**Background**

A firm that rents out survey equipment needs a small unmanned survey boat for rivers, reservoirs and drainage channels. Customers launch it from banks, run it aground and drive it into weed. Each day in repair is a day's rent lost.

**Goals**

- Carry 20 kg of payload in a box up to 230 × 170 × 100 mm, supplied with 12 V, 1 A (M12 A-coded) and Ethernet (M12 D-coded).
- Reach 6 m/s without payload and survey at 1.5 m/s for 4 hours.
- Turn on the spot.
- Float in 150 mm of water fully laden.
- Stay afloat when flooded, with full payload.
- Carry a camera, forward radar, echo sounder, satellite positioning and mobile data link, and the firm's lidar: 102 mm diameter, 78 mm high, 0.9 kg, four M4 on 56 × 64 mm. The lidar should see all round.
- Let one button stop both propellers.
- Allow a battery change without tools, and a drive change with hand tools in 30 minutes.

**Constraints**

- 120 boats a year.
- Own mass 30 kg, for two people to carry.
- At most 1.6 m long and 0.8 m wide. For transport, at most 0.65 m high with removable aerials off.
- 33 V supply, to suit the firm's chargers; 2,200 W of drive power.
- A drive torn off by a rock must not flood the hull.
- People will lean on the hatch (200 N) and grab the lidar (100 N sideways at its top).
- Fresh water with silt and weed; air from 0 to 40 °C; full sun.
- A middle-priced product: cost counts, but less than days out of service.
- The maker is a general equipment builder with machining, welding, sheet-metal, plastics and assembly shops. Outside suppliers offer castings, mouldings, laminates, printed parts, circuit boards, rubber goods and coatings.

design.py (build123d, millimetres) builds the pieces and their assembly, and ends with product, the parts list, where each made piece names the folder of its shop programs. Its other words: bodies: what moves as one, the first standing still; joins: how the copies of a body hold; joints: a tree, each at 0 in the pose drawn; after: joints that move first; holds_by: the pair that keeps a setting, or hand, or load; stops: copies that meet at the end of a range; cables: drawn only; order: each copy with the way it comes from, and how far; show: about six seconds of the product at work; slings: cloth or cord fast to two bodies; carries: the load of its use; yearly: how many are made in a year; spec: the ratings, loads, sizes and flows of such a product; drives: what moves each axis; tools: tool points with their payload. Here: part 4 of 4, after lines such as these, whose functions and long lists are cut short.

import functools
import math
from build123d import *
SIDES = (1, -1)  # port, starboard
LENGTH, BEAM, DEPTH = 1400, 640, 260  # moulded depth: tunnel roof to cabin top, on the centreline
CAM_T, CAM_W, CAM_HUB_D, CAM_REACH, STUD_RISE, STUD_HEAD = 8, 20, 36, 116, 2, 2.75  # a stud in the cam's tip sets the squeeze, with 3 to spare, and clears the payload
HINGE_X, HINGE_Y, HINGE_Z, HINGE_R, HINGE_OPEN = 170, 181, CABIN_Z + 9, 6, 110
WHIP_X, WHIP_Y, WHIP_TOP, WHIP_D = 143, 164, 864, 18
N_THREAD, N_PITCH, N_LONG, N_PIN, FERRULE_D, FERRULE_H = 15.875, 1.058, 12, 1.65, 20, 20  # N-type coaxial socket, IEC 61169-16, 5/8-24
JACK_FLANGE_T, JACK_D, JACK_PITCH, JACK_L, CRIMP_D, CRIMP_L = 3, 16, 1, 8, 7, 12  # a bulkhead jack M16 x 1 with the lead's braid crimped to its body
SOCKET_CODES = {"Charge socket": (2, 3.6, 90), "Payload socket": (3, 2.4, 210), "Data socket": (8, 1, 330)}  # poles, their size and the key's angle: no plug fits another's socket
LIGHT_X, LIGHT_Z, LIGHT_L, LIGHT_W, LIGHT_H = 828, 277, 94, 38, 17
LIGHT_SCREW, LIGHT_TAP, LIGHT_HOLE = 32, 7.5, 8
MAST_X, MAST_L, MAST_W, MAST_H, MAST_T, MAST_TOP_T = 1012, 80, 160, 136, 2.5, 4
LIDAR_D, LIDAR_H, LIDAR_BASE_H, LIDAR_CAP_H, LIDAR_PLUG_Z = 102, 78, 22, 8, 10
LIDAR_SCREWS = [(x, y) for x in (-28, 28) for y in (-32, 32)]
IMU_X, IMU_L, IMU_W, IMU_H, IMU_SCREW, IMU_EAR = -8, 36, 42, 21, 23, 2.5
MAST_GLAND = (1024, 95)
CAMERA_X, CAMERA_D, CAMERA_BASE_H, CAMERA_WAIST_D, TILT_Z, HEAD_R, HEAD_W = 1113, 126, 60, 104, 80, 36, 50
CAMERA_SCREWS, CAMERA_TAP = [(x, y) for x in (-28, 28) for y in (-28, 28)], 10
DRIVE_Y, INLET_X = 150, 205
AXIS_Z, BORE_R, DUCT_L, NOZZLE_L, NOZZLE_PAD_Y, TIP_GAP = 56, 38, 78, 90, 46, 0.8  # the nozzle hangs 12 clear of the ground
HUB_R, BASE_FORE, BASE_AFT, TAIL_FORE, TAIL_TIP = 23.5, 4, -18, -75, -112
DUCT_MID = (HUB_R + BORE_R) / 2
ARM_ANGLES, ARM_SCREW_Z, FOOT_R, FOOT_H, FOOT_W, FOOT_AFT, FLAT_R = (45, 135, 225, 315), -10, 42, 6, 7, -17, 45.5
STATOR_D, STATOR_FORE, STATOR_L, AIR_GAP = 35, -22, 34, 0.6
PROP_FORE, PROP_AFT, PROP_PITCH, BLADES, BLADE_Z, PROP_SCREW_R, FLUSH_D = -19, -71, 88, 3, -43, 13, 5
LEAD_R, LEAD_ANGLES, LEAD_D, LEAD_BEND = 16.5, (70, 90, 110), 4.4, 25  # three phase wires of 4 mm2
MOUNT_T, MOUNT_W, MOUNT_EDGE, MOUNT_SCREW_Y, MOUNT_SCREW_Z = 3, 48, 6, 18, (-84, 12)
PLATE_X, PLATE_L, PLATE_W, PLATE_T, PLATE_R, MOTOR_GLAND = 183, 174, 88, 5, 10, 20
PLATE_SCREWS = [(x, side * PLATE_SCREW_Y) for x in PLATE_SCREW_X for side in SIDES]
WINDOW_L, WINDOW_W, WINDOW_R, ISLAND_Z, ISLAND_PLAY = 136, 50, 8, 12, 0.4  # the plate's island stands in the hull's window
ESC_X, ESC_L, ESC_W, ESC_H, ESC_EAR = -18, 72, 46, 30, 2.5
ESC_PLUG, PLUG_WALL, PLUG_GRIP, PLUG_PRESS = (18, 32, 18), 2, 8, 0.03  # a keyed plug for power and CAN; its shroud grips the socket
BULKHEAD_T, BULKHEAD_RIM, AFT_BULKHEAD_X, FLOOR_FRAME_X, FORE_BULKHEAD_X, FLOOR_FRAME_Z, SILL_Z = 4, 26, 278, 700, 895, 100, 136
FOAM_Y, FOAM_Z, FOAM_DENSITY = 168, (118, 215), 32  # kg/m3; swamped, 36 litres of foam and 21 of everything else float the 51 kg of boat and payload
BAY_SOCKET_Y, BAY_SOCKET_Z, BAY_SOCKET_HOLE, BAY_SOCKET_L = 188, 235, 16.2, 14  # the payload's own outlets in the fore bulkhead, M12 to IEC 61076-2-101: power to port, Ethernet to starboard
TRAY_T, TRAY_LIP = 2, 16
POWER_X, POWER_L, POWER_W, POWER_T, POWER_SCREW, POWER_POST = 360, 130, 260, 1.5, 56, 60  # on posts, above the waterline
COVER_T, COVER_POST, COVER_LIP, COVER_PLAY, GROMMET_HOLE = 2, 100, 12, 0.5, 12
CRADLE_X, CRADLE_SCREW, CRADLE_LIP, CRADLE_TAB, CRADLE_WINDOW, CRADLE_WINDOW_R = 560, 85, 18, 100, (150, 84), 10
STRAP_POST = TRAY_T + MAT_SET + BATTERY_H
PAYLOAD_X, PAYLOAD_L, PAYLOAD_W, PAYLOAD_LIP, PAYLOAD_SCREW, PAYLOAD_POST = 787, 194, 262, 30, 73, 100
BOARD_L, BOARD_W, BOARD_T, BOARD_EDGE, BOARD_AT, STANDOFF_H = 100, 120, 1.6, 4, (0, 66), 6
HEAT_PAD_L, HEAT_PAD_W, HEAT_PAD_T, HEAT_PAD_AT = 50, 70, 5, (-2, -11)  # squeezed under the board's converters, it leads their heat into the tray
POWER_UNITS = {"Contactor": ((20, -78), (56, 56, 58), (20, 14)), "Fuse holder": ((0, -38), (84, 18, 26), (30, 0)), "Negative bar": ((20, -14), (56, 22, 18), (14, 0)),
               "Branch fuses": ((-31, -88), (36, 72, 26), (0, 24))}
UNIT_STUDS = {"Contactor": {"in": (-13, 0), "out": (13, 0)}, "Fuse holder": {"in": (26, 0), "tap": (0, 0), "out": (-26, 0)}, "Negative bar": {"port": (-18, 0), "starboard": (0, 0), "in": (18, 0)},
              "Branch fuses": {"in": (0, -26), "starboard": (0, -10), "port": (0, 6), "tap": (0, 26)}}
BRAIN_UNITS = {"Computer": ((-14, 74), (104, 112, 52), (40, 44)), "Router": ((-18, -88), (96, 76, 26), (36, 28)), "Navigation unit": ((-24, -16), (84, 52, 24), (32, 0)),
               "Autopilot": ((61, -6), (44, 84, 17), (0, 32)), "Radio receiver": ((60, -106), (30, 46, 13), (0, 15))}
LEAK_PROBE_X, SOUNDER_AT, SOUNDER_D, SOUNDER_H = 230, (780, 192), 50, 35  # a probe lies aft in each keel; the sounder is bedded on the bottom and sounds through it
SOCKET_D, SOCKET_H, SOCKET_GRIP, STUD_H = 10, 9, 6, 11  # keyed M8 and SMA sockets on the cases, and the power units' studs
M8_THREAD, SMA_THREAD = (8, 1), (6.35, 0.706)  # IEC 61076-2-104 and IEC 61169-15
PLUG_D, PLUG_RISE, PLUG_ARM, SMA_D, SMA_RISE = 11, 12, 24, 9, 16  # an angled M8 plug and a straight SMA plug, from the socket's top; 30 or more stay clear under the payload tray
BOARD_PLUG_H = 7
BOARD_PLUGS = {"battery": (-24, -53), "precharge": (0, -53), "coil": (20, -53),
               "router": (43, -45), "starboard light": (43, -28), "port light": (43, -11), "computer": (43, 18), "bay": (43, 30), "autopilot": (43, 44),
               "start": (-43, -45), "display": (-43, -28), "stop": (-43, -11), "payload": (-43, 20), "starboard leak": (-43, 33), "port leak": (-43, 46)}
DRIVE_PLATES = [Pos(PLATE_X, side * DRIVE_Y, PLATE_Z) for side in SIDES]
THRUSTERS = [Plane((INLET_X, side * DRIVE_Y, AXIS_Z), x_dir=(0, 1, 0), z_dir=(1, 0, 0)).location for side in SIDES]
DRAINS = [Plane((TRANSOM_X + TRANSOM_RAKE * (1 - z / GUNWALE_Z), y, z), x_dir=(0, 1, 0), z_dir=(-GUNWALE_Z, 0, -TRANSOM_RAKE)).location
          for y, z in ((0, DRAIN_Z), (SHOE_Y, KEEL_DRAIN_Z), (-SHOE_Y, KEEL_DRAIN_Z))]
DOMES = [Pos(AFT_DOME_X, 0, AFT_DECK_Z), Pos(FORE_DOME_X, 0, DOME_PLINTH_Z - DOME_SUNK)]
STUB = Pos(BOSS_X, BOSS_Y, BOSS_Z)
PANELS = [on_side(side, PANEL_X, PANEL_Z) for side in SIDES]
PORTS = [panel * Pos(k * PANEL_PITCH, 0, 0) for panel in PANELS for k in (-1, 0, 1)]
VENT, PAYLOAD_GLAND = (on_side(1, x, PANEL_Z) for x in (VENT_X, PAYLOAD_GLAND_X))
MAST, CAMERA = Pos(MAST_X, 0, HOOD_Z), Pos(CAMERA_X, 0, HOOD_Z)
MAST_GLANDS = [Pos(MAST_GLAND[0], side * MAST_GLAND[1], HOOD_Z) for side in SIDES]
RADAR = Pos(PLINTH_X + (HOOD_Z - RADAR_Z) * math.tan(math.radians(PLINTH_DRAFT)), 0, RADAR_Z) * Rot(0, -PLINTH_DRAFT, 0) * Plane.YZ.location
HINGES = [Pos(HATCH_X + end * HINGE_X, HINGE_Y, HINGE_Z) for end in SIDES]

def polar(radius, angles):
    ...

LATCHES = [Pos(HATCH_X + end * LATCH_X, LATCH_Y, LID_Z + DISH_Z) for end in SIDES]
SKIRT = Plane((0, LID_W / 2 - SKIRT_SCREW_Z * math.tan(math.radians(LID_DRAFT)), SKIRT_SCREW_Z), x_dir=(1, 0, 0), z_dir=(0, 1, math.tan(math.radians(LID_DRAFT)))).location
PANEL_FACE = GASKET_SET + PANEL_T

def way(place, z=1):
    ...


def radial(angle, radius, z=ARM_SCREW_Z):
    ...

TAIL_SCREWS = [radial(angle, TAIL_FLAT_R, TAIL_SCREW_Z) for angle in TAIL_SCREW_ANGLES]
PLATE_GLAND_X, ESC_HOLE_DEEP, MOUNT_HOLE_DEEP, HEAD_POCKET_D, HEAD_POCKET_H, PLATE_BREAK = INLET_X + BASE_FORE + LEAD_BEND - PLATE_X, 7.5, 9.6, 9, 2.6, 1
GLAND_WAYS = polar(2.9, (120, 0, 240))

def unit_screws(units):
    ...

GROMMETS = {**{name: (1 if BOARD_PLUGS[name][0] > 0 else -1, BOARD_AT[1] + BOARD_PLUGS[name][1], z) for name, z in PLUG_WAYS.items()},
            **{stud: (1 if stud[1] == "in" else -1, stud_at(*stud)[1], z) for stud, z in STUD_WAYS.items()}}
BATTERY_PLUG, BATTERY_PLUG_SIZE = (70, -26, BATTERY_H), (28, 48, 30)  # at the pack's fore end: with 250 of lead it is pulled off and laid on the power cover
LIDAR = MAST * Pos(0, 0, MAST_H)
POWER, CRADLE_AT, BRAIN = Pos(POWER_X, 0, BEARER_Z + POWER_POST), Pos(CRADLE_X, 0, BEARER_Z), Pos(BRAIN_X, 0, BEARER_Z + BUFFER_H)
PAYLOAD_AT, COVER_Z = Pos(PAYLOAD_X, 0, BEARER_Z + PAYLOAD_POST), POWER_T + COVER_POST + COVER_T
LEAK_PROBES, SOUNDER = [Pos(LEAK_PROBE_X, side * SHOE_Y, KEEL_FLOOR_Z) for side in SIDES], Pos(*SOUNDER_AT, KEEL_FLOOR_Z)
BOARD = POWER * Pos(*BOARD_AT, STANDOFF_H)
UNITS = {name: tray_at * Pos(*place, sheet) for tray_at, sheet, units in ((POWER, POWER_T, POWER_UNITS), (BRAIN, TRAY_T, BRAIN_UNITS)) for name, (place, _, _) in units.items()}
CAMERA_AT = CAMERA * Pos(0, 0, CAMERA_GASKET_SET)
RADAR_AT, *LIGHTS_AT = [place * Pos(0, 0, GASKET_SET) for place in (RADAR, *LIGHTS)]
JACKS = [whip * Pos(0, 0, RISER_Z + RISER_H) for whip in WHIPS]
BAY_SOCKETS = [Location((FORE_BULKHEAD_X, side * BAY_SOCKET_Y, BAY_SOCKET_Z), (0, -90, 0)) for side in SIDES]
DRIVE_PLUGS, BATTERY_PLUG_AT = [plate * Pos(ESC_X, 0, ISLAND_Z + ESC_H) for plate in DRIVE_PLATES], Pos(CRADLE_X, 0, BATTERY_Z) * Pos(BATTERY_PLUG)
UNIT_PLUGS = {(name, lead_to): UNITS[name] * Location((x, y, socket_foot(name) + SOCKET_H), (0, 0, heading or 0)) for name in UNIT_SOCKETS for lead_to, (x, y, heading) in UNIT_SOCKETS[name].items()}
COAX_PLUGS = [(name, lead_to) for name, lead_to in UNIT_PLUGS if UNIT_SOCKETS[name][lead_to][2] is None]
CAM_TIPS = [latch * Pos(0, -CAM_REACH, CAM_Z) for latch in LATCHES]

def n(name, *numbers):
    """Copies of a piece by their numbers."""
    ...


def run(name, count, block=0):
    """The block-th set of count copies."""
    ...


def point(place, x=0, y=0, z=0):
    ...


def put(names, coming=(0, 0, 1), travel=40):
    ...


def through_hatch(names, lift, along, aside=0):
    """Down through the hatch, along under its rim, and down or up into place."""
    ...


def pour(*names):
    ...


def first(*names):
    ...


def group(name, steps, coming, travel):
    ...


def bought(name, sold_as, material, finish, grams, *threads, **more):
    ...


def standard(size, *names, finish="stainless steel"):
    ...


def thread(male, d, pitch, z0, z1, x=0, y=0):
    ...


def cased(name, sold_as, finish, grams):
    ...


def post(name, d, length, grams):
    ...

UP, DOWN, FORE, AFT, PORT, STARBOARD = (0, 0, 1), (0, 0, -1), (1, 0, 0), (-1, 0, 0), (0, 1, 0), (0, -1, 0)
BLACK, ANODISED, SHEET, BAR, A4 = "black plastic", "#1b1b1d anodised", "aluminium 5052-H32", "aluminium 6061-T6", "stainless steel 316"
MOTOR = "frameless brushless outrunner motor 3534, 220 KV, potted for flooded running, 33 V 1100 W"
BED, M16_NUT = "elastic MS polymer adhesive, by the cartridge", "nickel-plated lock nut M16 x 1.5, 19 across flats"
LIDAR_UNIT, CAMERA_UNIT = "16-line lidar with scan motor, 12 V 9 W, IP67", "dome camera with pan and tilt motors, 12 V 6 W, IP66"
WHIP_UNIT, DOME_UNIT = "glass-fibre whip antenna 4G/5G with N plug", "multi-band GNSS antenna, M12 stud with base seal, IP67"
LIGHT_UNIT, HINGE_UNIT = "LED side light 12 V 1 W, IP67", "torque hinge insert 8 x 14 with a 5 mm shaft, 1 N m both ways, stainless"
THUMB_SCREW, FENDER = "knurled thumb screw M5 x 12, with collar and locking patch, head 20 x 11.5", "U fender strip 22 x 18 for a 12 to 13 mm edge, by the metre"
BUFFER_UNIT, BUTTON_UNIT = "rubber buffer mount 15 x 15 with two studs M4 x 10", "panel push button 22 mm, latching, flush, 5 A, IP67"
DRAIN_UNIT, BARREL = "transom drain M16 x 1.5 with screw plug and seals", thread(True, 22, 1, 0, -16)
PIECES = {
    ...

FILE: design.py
    **bought("Handle", "kayak carrying handle, webbing with a ribbed grip", "rubber", "black rubber", 45),  # polyester webbing carries the load, only the grip is rubber
    **bought("Leak probe", "bilge water probe 5 V", "ABS", "white plastic", 8), **bought("Echo sounder", "in-hull echo sounder 200 kHz, 0.3 to 50 m, serial data, 12 V 1 W, IP68", "PA6", BLACK, 110),
    **bought("Drain socket", DRAIN_UNIT, "PA6", BLACK, 4, thread(True, 16, 1.5, 0, -12), thread(False, 10, 1.5, 3, -12)), **bought("Drain plug", DRAIN_UNIT, "PA6", BLACK, 2, thread(True, 10, 1.5, 3, -8)),
    **bought("Lid seal", "self-adhesive hollow D seal 10 x 8 of EPDM sponge, by the metre", "foam", "black foam", 35),
    **bought("Vent", "membrane vent M12 x 1.5, IP68", "PA6", BLACK, 3, thread(True, 12, 1.5, 0, -11)),
    **bought("Motor stator", MOTOR, "laminated silicon steel, copper and epoxy", "dark green", 185), **bought("Motor rotor", MOTOR, "steel ring with neodymium magnets", "nickel", 105),
    **bought("Sealing washer", "self-centring bonded seal M5, 10 x 1, stainless with an EPDM lip", A4, "stainless steel", 0.4),
    **bought("Drive sleeve", "round spacer for M5, 5.3 x 8 x 8", A4, "stainless steel", 1.8), **bought("Camera spacer", "spacer washer for M4, 4.3 x 12 x 2", A4, "stainless steel", 1.6),
    **bought("Motor gland", "cable gland M20 x 1.5 x 12 with a seal for three wires of 4 to 4.5 mm and a face O-ring, IP68", "PA6", BLACK, 12, thread(True, MOTOR_GLAND, 1.5, 0, -ISLAND_Z)),
    **bought("Motor controller", "sensorless brushless controller 12S 80 A, CAN with a command timeout, potted, IP67", "aluminium", "#2a56a8 anodised", 190),
    **bought("Drive plug", "keyed latching plug, 2 poles 90 A and 2 for CAN, IP67", "PA6", "yellow plastic", 20),
    **bought("Battery plug", "keyed latching plug, 2 poles 120 A and 2 for charging, touch-proof, IP67", "PA6", BLACK, 70),
    **bought("Angled plug", "moulded angled plug M8 x 1 with a coupling nut, keyed, 4 poles 30 V 4 A or 8 poles 1.5 A, IP67", "TPU", BLACK, 5, thread(False, *M8_THREAD, -SOCKET_GRIP, 0)),
    **bought("Coax plug", "straight SMA crimp plug", "brass", "gold", 3, thread(False, *SMA_THREAD, -SOCKET_GRIP, 0)),
    **bought("Bay power socket", "panel socket M12, A-coded, 4 poles, 60 V 4 A, body M16 x 1.5, with its lead, IP67", "brass", "nickel", 20, thread(True, 16, 1.5, 0, -BAY_SOCKET_L)),
    **bought("Bay data socket", "panel socket M12, D-coded, 4 poles for Ethernet, body M16 x 1.5, with its lead, IP67", "brass", "nickel", 20, thread(True, 16, 1.5, 0, -BAY_SOCKET_L)),
    **bought("Payload gland", "cable gland M16 x 1.5 for 5 to 10 mm, with face seal and blanking plug, IP68", "PA6", BLACK, 7, thread(True, 16, 1.5, 0, -8)),
    **bought("Battery", "lithium-ion pack 9S 33 V 30 Ah, 120 A, with protection board, thermistor and fused 15 A charge port, IP67", "aluminium", "#27508f plastic", 6300),
    **cased("Contactor", "sealed DC contactor 150 A, coil 12 V 3 W", BLACK, 260), **cased("Fuse holder", "bolt-down fuse 100 A 58 V in holder, with a tap behind a 7.5 A blade fuse", "red plastic", 75),
    **cased("Negative bar", "busbar with three studs, 150 A", BLACK, 60), **cased("Branch fuses", "fuse block 58 V with two bolt-down fuses 50 A and a blade fuse 2 A", "red plastic", 85),
    **bought("Thermal pad", f"soft silicone thermal gap pad {HEAT_PAD_L} x {HEAT_PAD_W} x {HEAT_PAD_T}, 3 W/mK, insulating, adhesive on one side", "silicone", "grey rubber", 50),
    **bought("Grommet", "push-in rubber grommet for a 12 mm hole, 12 x 8, 1.5 mm panel", "rubber", "black rubber", 0.6),
    **post("Power post", 5, POWER_POST, 9), **post("Cover post", 5, COVER_POST, 15), **post("Strap post", 5, STRAP_POST, 19), **post("Payload post", 6, PAYLOAD_POST, 23),
    **cased("Computer", "fanless embedded computer 12 V 15 W", ANODISED, 620), **cased("Router", "4G/5G router with Ethernet switch and passive PoE, 12 V 5 W", "dark grey paint", 260),
    **cased("Navigation unit", "two-antenna GNSS and inertial receiver 5 V 2 W", "#a8242a anodised", 130), **cased("Autopilot", "autopilot 5 V 2 W", "light grey plastic", 60),
    **cased("Radio receiver", "remote control receiver 5 V 0.5 W", BLACK, 18),
    **bought("Buffer foot", BUFFER_UNIT, "zinc steel", "zinc steel", 2.9, thread(True, 4, 0.7, 0, -10)), **bought("Buffer rubber", BUFFER_UNIT, "rubber, 55 shore a", "black", 2.4),
    **bought("Buffer head", BUFFER_UNIT, "zinc steel", "zinc steel", 2.9, thread(True, 4, 0.7, 0, -10)),
    **bought("Thumb screw", THUMB_SCREW, "stainless steel 304", "stainless steel", 15, thread(True, 5, 0.8, 0, -12)),
    **bought("Cover screw", THUMB_SCREW, "stainless steel 304", "stainless steel", 15, thread(True, 5, 0.8, 0, -12)),
    **bought("Hinge cartridge", HINGE_UNIT, "stainless steel 304", "stainless steel", 3.4), **bought("Hinge pin", HINGE_UNIT, "stainless steel 304", "stainless steel", 3.3),
    **bought("Handle shim", "PTFE shim washer 18 x 28 x 0.5", "PTFE", "white plastic", 0.4), **bought("Cam shim", "PTFE shim washer 18 x 36 x 0.5", "PTFE", "white plastic", 0.8),
    **bought("Antenna jack", "N bulkhead jack, front mounting M16 x 1 with O-ring, crimped on a 50 ohm coaxial lead, IP67", "brass", "nickel", 32,
             thread(True, JACK_D, JACK_PITCH, 0, -JACK_L), thread(True, N_THREAD, N_PITCH, JACK_FLANGE_T, JACK_FLANGE_T + N_LONG)),
    **bought("Whip ferrule", WHIP_UNIT, "brass", "chrome", 30, thread(False, N_THREAD, N_PITCH, 0, N_LONG + 1)), **bought("Whip", WHIP_UNIT, "glass-fibre tube", BLACK, 95),
    **bought("Dome base", DOME_UNIT, "aluminium", "copper", 85, thread(True, 12, 1.5, 0, -14)), **bought("Dome", DOME_UNIT, "ASA", "white plastic", 45),
    **bought("Stub antenna", "stub antenna for remote control, M12 stud with base seal, IP67", "TPU", BLACK, 30, thread(True, 12, 1.5, 0, -14)),
    **bought("Start key", BUTTON_UNIT, "stainless steel 304", "stainless steel", 34, BARREL), **bought("Stop button", BUTTON_UNIT + ", breaks", "stainless steel 304", "red paint", 34, BARREL),
    **bought("Display", "panel voltmeter 22 mm, 8 to 60 V, IP68", "PC", BLACK, 16, BARREL),
    **bought("Charge socket", "sealed panel socket M22, 2 poles, key A, 60 V 15 A, IP68", "PA6", BLACK, 24, BARREL),
    **bought("Payload socket", "sealed panel socket M22, 3 poles, key B, 60 V 5 A, IP68", "PA6", BLACK, 22, BARREL),
    **bought("Data socket", "sealed panel socket M22, 8 poles for Ethernet, key C, IP68", "PA6", BLACK, 22, BARREL),
    **bought("Socket cap", "tethered cap for a panel socket M22", "rubber", "black rubber", 5),
    **bought("Barrel nut", "panel nut M22 x 1", "brass", "nickel", 5, thread(False, 22, 1, 0, 3)),
    **bought("Light housing", LIGHT_UNIT, "stainless steel 316", "chrome", 55, *[thread(False, 4, 0.7, 0, LIGHT_TAP, end * LIGHT_SCREW) for end in SIDES]),
    **bought("Red lens", LIGHT_UNIT, "PC", "#c0181e plastic", 10), **bought("Green lens", LIGHT_UNIT, "PC", "#0a9a5a plastic", 10),
    **bought("Lidar base", LIDAR_UNIT, "aluminium", "aluminium", 430, *[thread(False, 4, 0.7, 0, 8, x, y) for x, y in LIDAR_SCREWS]),
    **bought("Lidar window", LIDAR_UNIT, "PC", "#0c1c22 plastic", 45), **bought("Lidar cap", LIDAR_UNIT, "aluminium", "aluminium", 110), **bought("Lidar rotor", LIDAR_UNIT, "aluminium", ANODISED, 330),
    **bought("Inertial unit", "inertial measuring unit 5 V 0.5 W, IP67", "aluminium", "#d9731a paint", 55),
    **bought("Camera base", CAMERA_UNIT, "aluminium", "#efe9d8 paint", 380, *[thread(False, 4, 0.7, 0, CAMERA_TAP, x, y) for x, y in CAMERA_SCREWS]),
    **bought("Camera turret", CAMERA_UNIT, "PC", "#d8dadc plastic", 190), **bought("Camera head", CAMERA_UNIT, "PC", "#b9bcc0 plastic", 130), **bought("Camera glass", CAMERA_UNIT, "glass", BLACK, 4),
    **bought("Radar", "millimetre-wave radar 12 V 2 W, IP67", "PBT-GF30", "#242426 plastic", 130),
    **bought("Backing nut", "blind self-clinching nut M5", "stainless steel 303", "stainless steel", 1.8, thread(False, 5, 0.8, -0.9, 9)),
    **bought("Latch washer", "large washer M5, 20 x 1.5", "stainless steel 304", "stainless steel", 3.4), **bought("Stay washer", "large washer M4, 12 x 1", "stainless steel 304", "stainless steel", 0.8),
    **bought("Hatch stay", "polyester webbing 16 x 1.2, by the metre, hot-cut and hot-punched", "webbing", "black cloth", 9, flexible=True),
    **bought("Gland nut", "polyamide lock nut M12 x 1.5", "PA6", BLACK, 1, thread(False, 12, 1.5, 0, 5)),
    **{name: piece for nut in ("Drain nut", "Bay nut", "Payload gland nut") for name, piece in bought(nut, M16_NUT, "brass", "nickel", 2.8, thread(False, 16, 1.5, 0, 3)).items()},

    **standard("ISO7380 M3x6", "Board screw", "Inertial unit screw"), **standard("ISO7380 M3x8", "Controller screw", "Propeller screw", "Electronics screw", "Block screw"),
    **standard("ISO7380 M3x20", "Leaf screw"), **standard("ISO7380 M4x8", "Power unit screw"), **standard("ISO7380 M5x10", "Latch screw", "Mount screw"), **standard("ISO7380 M6x12", "Payload screw"),
    **standard("ISO7380 M4x10", "Tray screw", "Mast top screw", "Lidar screw", "Stay screw", "Light screw", "Nozzle screw"), **standard("ISO7380 M4x12", "Radar screw"), **standard("ISO7380 M4x16", "Panel screw", "Camera screw"),
    **standard("ISO7380 M4x25", "Handle screw"), **standard("ISO7380 M5x16", "Mast foot screw", "Cam stud"), **standard("ISO7380 M5x20", "Drive screw"),
    **standard("TAPPING 2.9x9.5", "Tail screw"), **standard("TAPPING 2.9x13", "Arm screw", "Tube screw"), **standard("TAPPING 2.9x16", "Nose screw"), **standard("ISO4026 M3x4", "Set screw"),
    **standard("ISO4032 M4", "Stay nut"), **standard("ISO10511 M3", "Leaf nut"), **standard("ISO10511 M4", "Panel nut", "Handle nut", "Buffer nut"), **standard("ISO4035 M5", "Cam nut"),
    **standard("ISO4035 M12x1.5", "Antenna nut"), **standard("ISO7089 M12", "Antenna washer"), **standard("ISO4035 M16x1.5", "Riser nut"),
    **standard("CLINCH M4", "Leg nut"), **standard("DIN6799 4", "Shaft clip"), **standard(f"STANDOFF M3x{STANDOFF_H}", "Standoff"),
    **standard("INSERT M3x4", "Block insert", finish="brass"), **standard("INSERT M4x6", "Nozzle insert", finish="brass"), **standard("INSERT M5x8", "Latch insert", finish="brass"),
    **standard("NYLON M3", "Block washer", finish=BLACK), **standard("NYLON M4", "Panel washer", "Radar washer", finish=BLACK),
    **standard("GLAND M12", "Mast gland", finish="nickel"),
    **standard("ORING 14x2.5", "Latch O-ring", finish="black rubber"), **standard("ORING 13.2x1.8", "Riser O-ring", finish="black rubber"),
}
NAMES = ("port", "starboard")
PROPELLERS = ("Port propeller-1", "Starboard propeller-1")
LATCH_NAMES = ("fore latch", "aft latch")
LEGS = ("Port mast leg-1", "Starboard mast leg-1")
SOCKETS = [f"{name}-1" for name in SOCKET_CODES]
FOAMS = ["Bow foam-1", "Stern foam-1", "Port keel foam-1", "Starboard keel foam-1", *run("Side foam", 2)]


def drive_steps(k):
    one, name = (lambda piece: f"{piece}-{k + 1}"), NAMES[k]
    arms = [put(screw, way(THRUSTERS[k] * radial(angle, 0)), 20) for screw, angle in zip(run("Arm screw", 4, k), ARM_ANGLES)]
    tails = [put(screw, way(THRUSTERS[k] * at), 20) for screw, at in zip(run("Tail screw", 2, k), TAIL_SCREWS)]
    thruster = [first(one("Stator base")), *group(f"{name} tube", [first(one("Bearing tube")), put(one("Fore bush"), FORE, 15)], FORE, 75),
                put(run("Tube screw", 3, k), FORE, 20), put(one("Motor stator"), AFT, 45), put(one("Aft bush"), AFT, 15),
                *group(f"{name} bell", [first(one("Rotor hub")), put(one("Shaft"), FORE, 15), put(one("Shaft clip"), STARBOARD, 10), put(one("Motor rotor"), FORE, 85)], AFT, 85),
                put(one("Collar"), FORE, 15), put(one("Set screw"), DOWN, 25), put(PROPELLERS[k], AFT, 60), put(run("Propeller screw", 3, k), AFT, 15),
                *group(f"{name} duct", [first(one("Nozzle")), put(run("Nozzle insert", 4, k), UP, 10)], AFT, 80),
                put(one("Weed guard"), FORE, 40), *arms, put(one("Thruster mount"), UP, 10), put(run("Nozzle screw", 4, k), UP, 15)]
    screws = len(PLATE_SCREWS)
    module = [first(one("Drive plate")), put(one("Motor gland"), UP, 15), put(one("Motor controller"), UP, 15), put(run("Controller screw", 4, k), UP, 35),
              *group(f"{name} thruster", thruster, DOWN, 120), put(run("Mount screw", 4, k), DOWN, 120),
              put(one("Nose cone"), FORE, 40), put(run("Nose screw", 2, k), FORE, 35), put(one("Tail"), AFT, 30), *tails,
              put(one("Drive gasket"), UP, 55), put(run("Drive sleeve", screws, k), UP, 15), put(one("Drive plug"), UP, 15)]  # the plug hangs out of the hull's window on its leads
    return [*group(f"{name} drive", module, DOWN, 180), put(run("Sealing washer", screws, k), DOWN, 110), put(run("Drive screw", screws, k), DOWN, 130)]


def panel_steps(k):
    out, inward = way(PANELS[k]), way(PANELS[k], -1)
    fittings = [put(["Start key-1", "Display-1", "Stop button-1"], out, 45)] if k == 0 else [put(SOCKETS, out, 45), put(run("Socket cap", 3), out, 20)]
    return [put(f"Panel gasket-{k + 1}", out, 10), put(f"Side panel-{k + 1}", out, 10), put(run("Panel washer", 4, k), out, 5), put(run("Panel screw", 4, k), out, 25), put(run("Panel nut", 4, k), inward, 15),
            *fittings, put(run("Barrel nut", 3, k), inward, 35), put(f"Light gasket-{k + 1}", out, 5),
            put([f"Light housing-{k + 1}", ("Red lens-1", "Green lens-1")[k]], out, 20), put(run("Light screw", 2, k), inward, 15)]


def anchor_steps(k, coming):
    return group(f"anchor {k}", [first(f"Stay anchor-{k}"), put(f"Stay nut-{k}", UP, 10)], coming, 30)


LID_STEPS = [first("Lid-1"), put("Lid liner-1", DOWN, 30), put(run("Latch boss", 2), DOWN, 20), put(run("Hinge leaf", 2), way(SKIRT), 15), put(run("Leaf screw", 4), way(SKIRT), 30),
             put(run("Leaf nut", 4), way(SKIRT, -1), 10), put("Lid seal-1", DOWN, 20),
             *[step for k in (1, 2) for step in group(f"latch {k}", [first(f"Latch handle-{k}"), put(f"Latch insert-{k}", DOWN, 10), put(f"Handle shim-{k}", DOWN, 35), put(f"Latch O-ring-{k}", DOWN, 25)], UP, 40)],
             put(run("Cam shim", 2), DOWN, 15), *[step for k in (1, 2) for step in group(f"cam {k}", [first(f"Latch cam-{k}"), put(f"Cam stud-{k}", UP, 25), put(f"Cam nut-{k}", DOWN, 15)], DOWN, 15)],
             put(run("Latch washer", 2), DOWN, 10), put(run("Latch screw", 2), DOWN, 15)]
DECK_STEPS = [
    first("Deck-1"), put("Radar backing-1", way(RADAR, -1), 10), *group("backing", [first("Backing plate-1"), put(run("Backing nut", 4), DOWN, 5)], DOWN, 190),
    put("Camera gasket-1"), put(run("Camera spacer", 4)), put(["Camera base-1", "Camera turret-1", "Camera head-1", "Camera glass-1"]), put(run("Camera screw", 4), DOWN, 20),
    put("Radar gasket-1", way(RADAR), 5), put("Radar-1", way(RADAR), 30), put(run("Radar washer", 4), way(RADAR), 20), put(run("Radar screw", 4), way(RADAR), 25),
    put(run("Whip gasket", 2)), put(run("Whip flange", 2)),
    *[step for k in (1, 2) for step in group(f"riser {k}", [first(f"Whip riser-{k}"), put(f"Riser O-ring-{k}", DOWN, 25)], UP, 40)], put(run("Whip backing", 2), DOWN, 20), put(run("Riser nut", 2), DOWN, 20), put(run("Antenna jack", 2)),
    put(["Dome base-1", "Dome-1"]), put(["Dome base-2", "Dome-2"]), put(["Stub antenna-1", *run("Mast gland", 2)]), put(["Vent-1", "Payload gland-1"], way(VENT), 20),
    put(run("Antenna washer", 3), DOWN, 15), put([*run("Antenna nut", 3), *run("Gland nut", 2)], DOWN, 15), put(["Gland nut-3", "Payload gland nut-1"], way(VENT, -1), 15), *panel_steps(0), *panel_steps(1),
    *[step for k in (0, 1) for step in group(f"hinge {k + 1}", [first(f"Hinge block-{k + 1}"), put(run("Block insert", 2, k), DOWN, 8)], UP, 20)], put(run("Block washer", 4), DOWN, 5), put(run("Block screw", 4), DOWN, 15),
    put(run("Latch keeper", 2), DOWN, 15), *anchor_steps(1, DOWN)]
HATCH_STEPS = [
    {"put": ["Hatch stay-1"], "in_place": "threaded"}, *anchor_steps(2, UP), *[through_hatch(run(f"Stay {part}", 2), -15, -30, 60) for part in ("washer", "screw")],
    # the lid is hooked in by its cams and laid down into its hinges; then it is opened, and the stay's free anchor is bonded to it
    {"group": "hatch", "steps": LID_STEPS},
    {"put": ["@hatch"], "turn": {"at": point(CAM_TIPS[0], 0, 3, STUD_RISE + STUD_HEAD), "axis": FORE, "angle": 18}, "path": [[-24, 0, 0], [0, 0, 6], [0, 13, 0], [0, 0, 5], [0, 30, 0], [0, 0, 100]]},
    *[put([f"Hinge cartridge-{k}", f"Hinge pin-{k}"], FORE if k % 2 else AFT, 40) for k in (1, 2, 3, 4)]]
ORDER = [
    first("Hull-1"), put(run("Keel shoe", 2), DOWN, 10), *pour(*run("Seat bed", 2)), put(run("Drive seat", 2), UP, 60),
    *[put([f"Drain socket-{k}", f"Drain plug-{k}"], way(DRAINS[0]), 25) for k in (1, 2, 3)], put(run("Drain nut", 3), way(DRAINS[0], -1), 20), put([*run("Leak probe", 2), "Echo sounder-1"], UP, 160),
    *pour(*run("Bearer bed", 2)), put(run("Bearer", 2), UP, 110), put(["Aft bulkhead-1", "Floor frame-1", "Fore bulkhead-1"], UP, 160), *pour(*FOAMS),
    put(["Bay power socket-1", "Bay data socket-1"], AFT, 20), put(run("Bay nut", 2), FORE, 15),
    put(run("Power post", 4), UP, 20), put("Cradle-1", UP, 260), put(run("Tray screw", 4), UP, 90), put(run("Battery mat", 2), UP, 250),
    *group("power", [first("Power tray-1"), put(run("Standoff", 4), DOWN, 15), put([f"{name}-1" for name in POWER_UNITS]), put(run("Power unit screw", len(unit_screws(POWER_UNITS))), DOWN, 15),
                     put("Thermal pad-1"), put("Power board-1"), put(run("Board screw", 4), UP, 15),
                     *[put([f"Grommet-{k}" for k, at in enumerate(GROMMETS.values(), 1) if at[0] == coming[0]], coming, 10) for coming in (FORE, AFT)]], UP, 200),
    put(run("Cover post", 4), UP, 20), put(run("Strap post", 4), UP, 20),
    *[put([f"Buffer {part}-{k}" for part in ("foot", "rubber", "head")]) for k in (1, 2, 3, 4)],
    *group("electronics", [first("Electronics tray-1"), put([f"{name}-1" for name in BRAIN_UNITS]), put(run("Electronics screw", 14), DOWN, 15)], UP, 240), put(run("Buffer nut", 4), UP, 70),
    put(run("Payload post", 4), UP, 40), *group("deck", DECK_STEPS, UP, 200),
    # all that follows goes in, and comes out again, with the deck on; with a drive out, a crowfoot reaches the riser's nut through its window
    *drive_steps(0), *drive_steps(1),
    put(run("Angled plug", len(UNIT_PLUGS) - len(COAX_PLUGS)), UP, 25), put(run("Coax plug", len(COAX_PLUGS)), UP, 25),
    put("Battery-1", UP, 250), put(run("Battery strap", 2), UP, 130), put(run("Thumb screw", 4), UP, 20),
    through_hatch(["Power cover-1"], 20, 36), through_hatch(run("Cover screw", 4), 20, 36), through_hatch(["Payload tray-1"], 50, -20), put(run("Payload screw", 4), UP, 20),
    put("Battery plug-1", UP, 130), *HATCH_STEPS,
    {"put": ["Rub rail-1"], "in_place": "wound"},  # a cut length, pushed on to the flange all round and butted at the stern; drawn as one ring
    put("Bow fender-1", FORE, 220), put("Corner fender-1", (-1, 1, 0), 60), put("Corner fender-2", (-1, -1, 0), 60),
    put(run("Handle", 4), UP, 80), put(run("Handle clamp", 8), UP, 30), put(run("Handle screw", 16), UP, 30), put(run("Handle clamp", 8, 1), DOWN, 20), put(run("Handle nut", 16), DOWN, 15),
    *[step for k in (0, 1) for step in group(f"{NAMES[k]} leg", [first(LEGS[k]), put(n("Leg nut", k + 1, k + 3), DOWN, 5)], UP, 130)], put(run("Mast foot screw", 4), UP, 150),
    *group("mast head", [first("Mast top-1"), put(["Lidar base-1", "Lidar window-1", "Lidar cap-1", "Lidar rotor-1"]), put(run("Lidar screw", 4), DOWN, 15),
                         put("Inertial unit-1", DOWN, 15), put(run("Inertial unit screw", 2), DOWN, 30)], UP, 40), put(run("Mast top screw", 4), UP, 90),
    put(["Whip ferrule-1", "Whip-1"]), put(["Whip ferrule-2", "Whip-2"])]

# Screws and studs in metal threads without a lock nut, the propellers' screws and the set screws among them, carry a dry nylon locking patch, which is no join here
# No liquid threadlocker is used anywhere: it cracks ABS and ASA. The stators and the rotors' rings are bonded with epoxy
JOINS = [
    *[[name, "Hull-1", "glue"] for name in ("Deck-1", "Rub rail-1", "Aft bulkhead-1", "Floor frame-1", "Fore bulkhead-1", "Echo sounder-1")],
    *[[name, "Hull-1", "glue"] for piece in ("Keel shoe", "Leak probe", "Bearer bed", "Seat bed") for name in run(piece, 2)],
    *[[name, "Rub rail-1", "glue"] for name in ("Bow fender-1", *run("Corner fender", 2))],
    *[[name, "Hull-1", "glue"] for name in FOAMS[:4]], *[[name, "Fore bulkhead-1", "glue"] for name in run("Side foam", 2)],
    *[[cap, socket, "press"] for cap, socket in zip(run("Socket cap", 3), SOCKETS)],  # a cap is taken off by hand to plug in
    ["Battery plug-1", "Battery-1", "press"], *[[f"Drive plug-{k}", f"Motor controller-{k}", "press"] for k in (1, 2)],  # contacts and seal grip them; their latches are undrawn
    *[[name, "Deck-1", "glue"] for name in ("Backing plate-1", "Radar backing-1", "Stay anchor-1", *run("Whip backing", 2), *run("Latch keeper", 2))], ["Red lens-1", "Light housing-1", "glue"], ["Green lens-1", "Light housing-2", "glue"],
    ["Lid seal-1", "Lid-1", "glue"], ["Lid liner-1", "Lid-1", "glue"], *[[mat, "Cradle-1", "glue"] for mat in run("Battery mat", 2)], ["Stay anchor-2", "Lid liner-1", "glue"],
    ["Thermal pad-1", "Power tray-1", "glue"],
    *[[f"{a}-{k}", f"{b}-{k}", how] for k in (1, 2) for a, b, how in (
        ("Motor stator", "Bearing tube", "glue"), ("Motor rotor", "Rotor hub", "glue"), ("Shaft", "Rotor hub", "press"),
        ("Fore bush", "Bearing tube", "press"), ("Aft bush", "Bearing tube", "press"), ("Latch insert", "Latch handle", "press"), ("Bearer", "Bearer bed", "glue"), ("Drive seat", "Seat bed", "glue"))],
    *[[f"{a}-{k}", f"{b}-{(k + 1) // 2}", "glue"] for k in (1, 2, 3, 4) for a, b in (("Hinge cartridge", "Hinge block"), ("Hinge pin", "Hinge leaf"))],
    *[[boss, skin, "glue"] for boss in run("Latch boss", 2) for skin in ("Lid-1", "Lid liner-1")], *[[post, "Power tray-1", "press"] for post in run("Standoff", 4)], *[[nut, "Backing plate-1", "press"] for nut in run("Backing nut", 4)],
    *[[insert, host, "press"] for k in (0, 1) for inserts, host in ((run("Nozzle insert", 4, k), f"Nozzle-{k + 1}"), (run("Block insert", 2, k), f"Hinge block-{k + 1}"), (n("Leg nut", k + 1, k + 3), LEGS[k]))
      for insert in inserts]]


# Cables

def lead(d, colour, *corners, bend=0):
    """A cable along straight runs, with every corner rounded to 3.3 diameters or more."""
    corners = [Vector(corner) for corner in corners]
    runs = [(b - a).normalized() for a, b in zip(corners, corners[1:])]
    through = [(corners[0], runs[0])]
    for corner, before, after in zip(corners[1:], runs, runs[1:]):
        tangent = max(bend, 3.3 * d) * math.tan(math.radians(before.get_angle(after)) / 2)
        through += [(corner - before * tangent, before), (corner + after * tangent, after)] if tangent > 0.01 else [(corner, after)]
    through.append((corners[-1], runs[-1]))
    return {"d": d, "finish": f"{colour} rubber", "through": [["hull", [round(v, 2) for v in at], [round(v, 4) for v in heading]] for at, heading in through]}


def terminal(name, lead_to):
    return point(UNITS[name], *UNIT_STUDS[name][lead_to], POWER_UNITS[name][1][2] + STUD_H)


def coax(name, lead_to):
    return point(UNIT_PLUGS[name, lead_to], z=SMA_RISE)


def out_of(name, lead_to, run_on=12):
    """Along an angled plug's arm."""
    return [point(UNIT_PLUGS[name, lead_to], PLUG_ARM + x, 0, PLUG_RISE) for x in (0, run_on)]


def into(name, lead_to, run_on=12):
    return out_of(name, lead_to, run_on)[::-1]


def plug(name):
    return point(BOARD, *BOARD_PLUGS[name], BOARD_T + BOARD_PLUG_H)


def rise(end, z):
    return [end, (*end[:2], z)]


def drop(end, z):
    return rise(end, z)[::-1]


def behind(place, start, run_on):
    """Out of the back of a fitting."""
    return [point(place, z=start), point(place, z=start - run_on)]


def threaded(gland, above, below):
    return [point(gland, z=z) for z in (above, 0, -below)]


def way_out(name, run_on):
    """From a plug of the board or a stud, through its grommet."""
    end, y, z = GROMMETS[name]
    outside = point(POWER, end * (POWER_L / 2 + run_on), y, z)
    return [*rise(plug(name) if name in BOARD_PLUGS else terminal(*name), outside[2]), outside]


def way_in(name, run_on, start):
    """From a side panel aft, inboard and down to the board."""
    way = way_out(name, run_on)
    x, y, _ = way[-1]
    return [*start, (x, *start[-1][1:]), (x, y, start[-1][2]), *way[::-1]]


def lane(side, column, x, z):
    """Along the side foam's inboard face."""
    return x, side * (FOAM_Y - 4 - 7 * column), z


def feed(name, side):
    """From the board to a lane."""
    way = way_out(name, 15)
    return [*way, lane(side, 0, way[-1][0], way[-1][2])]


def under_tray(way, end):
    """On along a lane, down, and inboard under the payload tray by the end's points."""
    (_, y, high), (x, _, z) = way[-1], end[0]
    return [*way, (x - 90, y, high), (x, y, z), *end[1:]]

def to_plug(way, name, lead_to):
    return under_tray(way, into(name, lead_to))


def to_coax(way, name, lead_to, z):
    end = drop(coax(name, lead_to), z)
    return under_tray(way, [end[0], *end])


def bow_way(end, z):
    """Aft over the fore bulkhead's sill and under the payload tray."""
    return [(FORE_BULKHEAD_X + 50, end[0][1], z), (FORE_BULKHEAD_X - 10, end[0][1], z), *end]


def bay_way(k):
    """From the back of a payload's outlet, round the bulkhead's edge and aft."""
    back = behind(BAY_SOCKETS[k], -BAY_SOCKET_L, 22)
    return [*back, lane(SIDES[k], 2, back[-1][0], BAY_SOCKET_Z), lane(SIDES[k], 1, FORE_BULKHEAD_X - 30, BAY_SOCKET_Z)]


def battery(x, y):
    """On the pack's plug."""
    return point(BATTERY_PLUG_AT, x, y, BATTERY_PLUG_SIZE[2])


def controller(k, x, y):
    """On a motor controller's top; y runs outboard."""
    return point(DRIVE_PLATES[k], ESC_X + x, SIDES[k] * y, ISLAND_Z + ESC_H)


def over_handle(stud):
    way = way_out(stud, 45)
    end = battery(0, way[-1][1] - BATTERY_PLUG[1])
    return [*way, (CRADLE_X - 50, end[1], ARCH_Z), *drop(end, ARCH_Z)]


def service_loop(k, pole, start_y):
    """Aft to the transom, across and forward again to a drive's plug, which so comes 90 or more below the keel."""
    end = point(DRIVE_PLUGS[k], 0, SIDES[k] * pole * POLE_PITCH, ESC_PLUG[2])
    x = LOOP_AFT_X + pole * POLE_PITCH * (1 if abs(start_y) > DRIVE_Y else -1)
    return [(x, SIDES[k] * start_y, LOOP_Z), (x, end[1], LOOP_Z), *drop(end, LOOP_Z)]


def phase(k, angle, gland_way):
    (x, y), (fore, aside) = polar(LEAD_R, [angle])[0], gland_way
    corner, gland = point(THRUSTERS[k], x, y, BASE_FORE + LEAD_BEND + fore), point(DRIVE_PLATES[k], PLATE_GLAND_X + fore, aside, -2 * MOUNT_T)
    return [point(THRUSTERS[k], x, y, STATOR_FORE), corner, *rise(gland, 168), *drop(controller(k, 28, SIDES[k] * x), 168)]


AFT_WAY, PANEL_BACK, JACK_BACK = AFT_BULKHEAD_X - 14, PANEL_FACE - 37, -JACK_L - CRIMP_L
ARCH_Z, LOOP_AFT_X, LOOP_Z, POLE_PITCH = 248, 96, 183, 9  # the battery's leads over its handle, and the drives' service loops
# Rails. 33 V, 100 A: battery, main fuse, contactor and branch fuses on 16 mm2; from there 30 A (56 A peak) to each motor controller on 6 mm2 behind 50 A, and on to its motor on three wires of 4 mm2.
# Each thin lead is fused where it leaves the studs: the board's feed, 1 mm2, at 7.5 A, and the precharge lead, 1 mm2, at 2 A.
# The power board takes 33 V, 2.5 A behind its own 5 A time-lag fuse and the start key, and gives four rails, each from a 3 A converter with a 2 A time-lag fuse at its inlet:
#   12 V 1.8 A for the computer (which feeds and reads the radar and the echo sounder) and the contactor's coil;
#   12 V 1.7 A for the router (which feeds the lidar and the camera with their motors over Ethernet, and serves the data socket outside and the one in the bay);
#   12 V 2.2 A for what a fault may take without stopping the boat: the payload socket outside and the one in the bay, each 1 A behind its own blocking diode and 1.5 A fuse,
#     and the side lights, each behind its own 0.25 A fuse;
#   5 V 1 A for the leak probes and the autopilot (which feeds the navigation unit with the inertial unit, and the receiver, and commands the motor controllers over CAN).
# The precharge, 33 ohm, brings the drives' bus to 92% of the pack in 0.3 s against the 60 mA at which the two controllers idle.
# The board's plugs differ in series or pin count wherever their pins differ, so no lead fits where it would do harm.
# The leads are tied to self-adhesive mounts every 150, but not in their service loops; ties, mounts, lugs and the board's plugs are left undrawn
# The stop button lies in series with the contactor's coil and the board's switch, and gates the precharge too: opened, it leaves both drives dead. It also switches the 5 V at the autopilot's plug, the autopilot's only supply: should the contactor weld, the commands cease, and the controllers are set to halt 0.5 s later. The display reads the 33 V.
CABLES = [
    *[lead(7, colour, *over_handle((name, "in"))) for colour, name in (("red", "Fuse holder"), ("black", "Negative bar"))],
    lead(7, "red", *rise(terminal("Fuse holder", "out"), 215), *drop(terminal("Contactor", "in"), 215)),
    lead(7, "red", *rise(terminal("Contactor", "out"), 215), *drop(terminal("Branch fuses", "in"), 215)),
    *[lead(5, colour, *way_out((name, NAMES[k]), 36), *service_loop(k, pole, y)) for k in (0, 1) for colour, name, pole, y in (("red", "Branch fuses", -1, 70), ("black", "Negative bar", 0, 40))],
    *[lead(LEAD_D, "black", *phase(k, *way)) for k in (0, 1) for way in zip(LEAD_ANGLES, GLAND_WAYS)],
    lead(6, "orange", *behind(PORTS[3], PANEL_BACK, 38), point(PORTS[3], 200, z=PANEL_BACK - 38), *drop(battery(8, 0), ARCH_Z + 10)),  # charging

    lead(2.5, "red", *rise(terminal("Fuse holder", "tap"), 178), *drop(plug("battery"), 178)),
    lead(2.5, "black", *rise(terminal("Negative bar", "in"), 162), *drop(plug("battery"), 162)),
    lead(2.5, "red", *rise(terminal("Branch fuses", "tap"), 183), *drop(plug("precharge"), 183)),
    lead(3.5, "grey", *rise(point(UNITS["Contactor"], 0, 17, POWER_UNITS["Contactor"][1][2]), 195), *drop(plug("coil"), 195)),
    *[lead(4, "grey", *way_in(name, 22, behind(PORTS[k], PANEL_BACK, 42 - 9 * k))) for k, name in enumerate(("start", "display", "stop"))],
    lead(5, "grey", *way_in("payload", 30, behind(PORTS[4], PANEL_BACK, 24))),
    *[lead(4, "grey", *way, (LIGHT_X, *way[-1][1:]), *behind(LIGHTS_AT[k], 0, 52)[::-1]) for k, side in enumerate(SIDES) for way in [feed(f"{NAMES[k]} light", side)]],
    *[lead(3, "grey", *way, *drop(point(probe, z=9), way[-1][2])) for name, probe in zip(NAMES, LEAK_PROBES) for way in [way_out(f"{name} leak", 28)]],
    lead(5, "grey", *to_plug(feed("computer", 1), "Computer", "board")),
    lead(5, "grey", *to_plug(feed("router", -1), "Router", "board")),
    lead(5, "grey", *to_plug(feed("autopilot", 1), "Autopilot", "board")),
    *[lead(5, "grey", *way, (PAYLOAD_X - 20, *way[-1][1:]), *bay_way(0)[::-1]) for way in [feed("bay", 1)]],

    lead(4, "violet", *to_plug([*service_loop(0, 1, 220)[::-1], lane(1, 2, AFT_BULKHEAD_X, 155)], "Autopilot", "port")),
    lead(4, "violet", *to_plug([*service_loop(1, 1, 220)[::-1], lane(-1, 1, AFT_BULKHEAD_X, 155), lane(-1, 1, CRADLE_X, 115)], "Autopilot", "starboard")),
    lead(5, "blue", *to_plug([*behind(PORTS[5], PANEL_BACK, 26), lane(-1, 1, CRADLE_X - 70, 212)], "Router", "data")),
    lead(5, "blue", *bay_way(1), *into("Router", "bay", 19)),
    lead(5, "blue", out_of("Router", "computer")[0], out_of("Computer", "router")[0]),
    lead(3.5, "grey", *out_of("Computer", "autopilot", 6), *into("Autopilot", "computer", 14)),
    lead(3.5, "grey", *out_of("Navigation unit", "autopilot", 6), *into("Autopilot", "navigation", 6)),
    lead(3.5, "grey", *out_of("Radio receiver", "autopilot", 6), *into("Autopilot", "receiver", 6)),
    lead(4, "black", *rise(point(SOUNDER, z=SOUNDER_H), 65), lane(1, 1, SOUNDER_AT[0], 65), *into("Computer", "sounder", 15)),

    lead(5, "black", *to_coax([*behind(JACKS[0], JACK_BACK, 132), lane(-1, 1, AFT_WAY - 20, 204)], "Router", "port whip", 150)),
    lead(5, "black", *to_coax([*behind(JACKS[1], JACK_BACK, 134), lane(-1, 1, AFT_WAY, 195)], "Router", "starboard whip", 146)),
    lead(5, "black", *to_coax([*behind(DOMES[0], -14, 26), lane(1, 1, AFT_WAY - 30, 197)], "Navigation unit", "aft dome", 146)),
    lead(5, "black", *behind(DOMES[1], -14, 26), *bow_way(drop(coax("Navigation unit", "fore dome"), 150), 150)),
    lead(3, "black", *behind(STUB, -14, 24), *bow_way(drop(coax("Radio receiver", "stub"), 145), 145)),
    lead(6, "black", *[point(LIDAR, 0, y, LIDAR_PLUG_Z) for y in (LIDAR_D / 2 + 16, 136)], *threaded(MAST_GLANDS[0], 40, 130), *bow_way(into("Router", "lidar", 8), 146), bend=24),
    lead(4, "black", *[point(LIDAR, IMU_X - IMU_L / 2 - x, -10, 7 - MAST_TOP_T - IMU_H) for x in (12, 30)], point(MAST, -50, -MAST_GLAND[1], 90), *threaded(MAST_GLANDS[1], 32, 190),
         *bow_way(into("Navigation unit", "inertial", 6), 141)),
    lead(6, "blue", *behind(CAMERA_AT, 0, 140), *bow_way(into("Router", "camera", 8), 146)),
    lead(5, "grey", *behind(RADAR_AT, 0, 30), point(CAMERA, 10, 40, -130), *bow_way(into("Computer", "radar", 6), 142))]


product = {
    "name": "Tunnel-hull survey boat", "yearly": 120, "pieces": PIECES,
    "bodies": {"hull": ["Hull-1"],
               **{f"{name} rotor": [PROPELLERS[k], *run("Propeller screw", 3, k), *[f"{part}-{k + 1}" for part in ("Motor rotor", "Rotor hub", "Shaft", "Shaft clip", "Collar", "Set screw")]]
                  for k, name in enumerate(NAMES)},
               "lidar rotor": ["Lidar rotor-1"], "camera turret": ["Camera turret-1"], "camera head": ["Camera head-1", "Camera glass-1"],
               "lid": ["Lid-1", "Lid liner-1", "Lid seal-1", *run("Hinge leaf", 2), *run("Hinge pin", 4), *run("Leaf screw", 4), *run("Leaf nut", 4), *run("Latch boss", 2),
                       *[f"Stay {part}-2" for part in ("anchor", "nut", "washer", "screw")]],
               **{name: [f"{part}-{k + 1}" for part in ("Latch handle", "Handle shim", "Cam shim", "Latch O-ring", "Latch insert", "Latch cam", "Cam stud", "Cam nut", "Latch washer", "Latch screw")]
                  for k, name in enumerate(LATCH_NAMES)}},
    "joins": JOINS,
    "joints": [*[{"name": f"{name} propeller", "type": "hinge", "on": "hull", "moves": f"{name} rotor", "at": point(at, z=BLADE_Z), "axis": [-side, 0, 0]} for name, at, side in zip(NAMES, THRUSTERS, SIDES)],
               {"name": "lidar scan", "type": "hinge", "on": "hull", "moves": "lidar rotor", "at": point(LIDAR, z=LIDAR_H / 2), "axis": UP},
               {"name": "camera pan", "type": "hinge", "on": "hull", "moves": "camera turret", "at": point(CAMERA_AT, z=CAMERA_BASE_H), "axis": UP, "range": [-175, 175]},
               {"name": "camera tilt", "type": "hinge", "on": "camera turret", "moves": "camera head", "at": point(CAMERA_AT, z=TILT_Z), "axis": STARBOARD, "range": [-5, 90]},
               {"name": "hatch", "type": "hinge", "on": "hull", "moves": "lid", "at": point(HINGES[0]), "axis": AFT, "range": [0, HINGE_OPEN], "after": {name: 90 for name in LATCH_NAMES},
                "holds_by": ["Hinge cartridge-1", "Hinge pin-1"]},
               *[{"name": name, "type": "hinge", "on": "lid", "moves": name, "at": point(at), "axis": UP, "range": [0, 90], "holds_by": [f"Latch O-ring-{k + 1}", f"Latch boss-{k + 1}"]}
                 for k, (name, at) in enumerate(zip(LATCH_NAMES, LATCHES))]],
    "stops": [{"joint": name, "at": angle, "between": [f"Latch cam-{k + 1}", f"Latch boss-{k + 1}"]} for k, name in enumerate(LATCH_NAMES) for angle in (0, 90)],
    "slings": [["Hatch stay-1", "hull", "lid"]],
    # 220 KV gives 0.043 N m an ampere: 1.3 N m at 30 A and 6500 rpm, where the 88 mm pitch advances 9.5 m/s for the boat's 6 m/s
    "drives": [*[{"joint": f"{name} propeller", "by": [f"Motor stator-{k + 1}", f"Motor rotor-{k + 1}"], "rated": 1.3, "peak": 2.4, "speed": 39000} for k, name in enumerate(NAMES)],
               {"joint": "lidar scan", "by": ["Lidar base-1", "Lidar rotor-1"], "rated": 0.02, "peak": 0.05, "speed": 3600},
               {"joint": "camera pan", "by": ["Camera base-1", "Camera turret-1"], "rated": 0.15, "peak": 0.25, "speed": 60},
               {"joint": "camera tilt", "by": ["Camera turret-1", "Camera head-1"], "rated": 0.1, "peak": 0.15, "speed": 40}],
    "tools": [{"on": "Payload tray-1", "at": point(PAYLOAD_AT, z=TRAY_T), "payload_kg": 20}],  # the payload is strapped down under the hatch, 112 high at most
    "carries": [{"on": ["Payload tray-1"], "newtons": 200}, {"on": ["Lid-1"], "newtons": 200}],
    "cables": CABLES, "order": ORDER,
    "show": [{"move": {"port propeller": 1440, "starboard propeller": 1440, "lidar scan": 720, "camera pan": 60, "camera tilt": 20}, "seconds": 1.5, "steady": True},
             {"move": {"port propeller": 2880, "starboard propeller": 0, "lidar scan": 1440, "camera pan": -120, "camera tilt": 50}, "seconds": 1.5, "steady": True},
             {"move": {"camera pan": 0, "camera tilt": 0, **{name: 90 for name in LATCH_NAMES}}, "seconds": 1},
             {"move": {"hatch": HINGE_OPEN}, "seconds": 1.2}, {"move": {"hatch": 0}, "seconds": 1}, {"move": {name: 0 for name in LATCH_NAMES}, "seconds": 0.5}],
    "spec": {"size": [LENGTH, None, WHIP_TOP], "grams": 30000, "volts": 33, "watts": 2200,
             "flows": [{"of": "water", "bar": 0.3, "in": point(at, 0, -DUCT_MID, -3), "out": point(at, 0, -DUCT_MID, 2 - NOZZLE_L), "bore": 8} for at in THRUSTERS]},
}
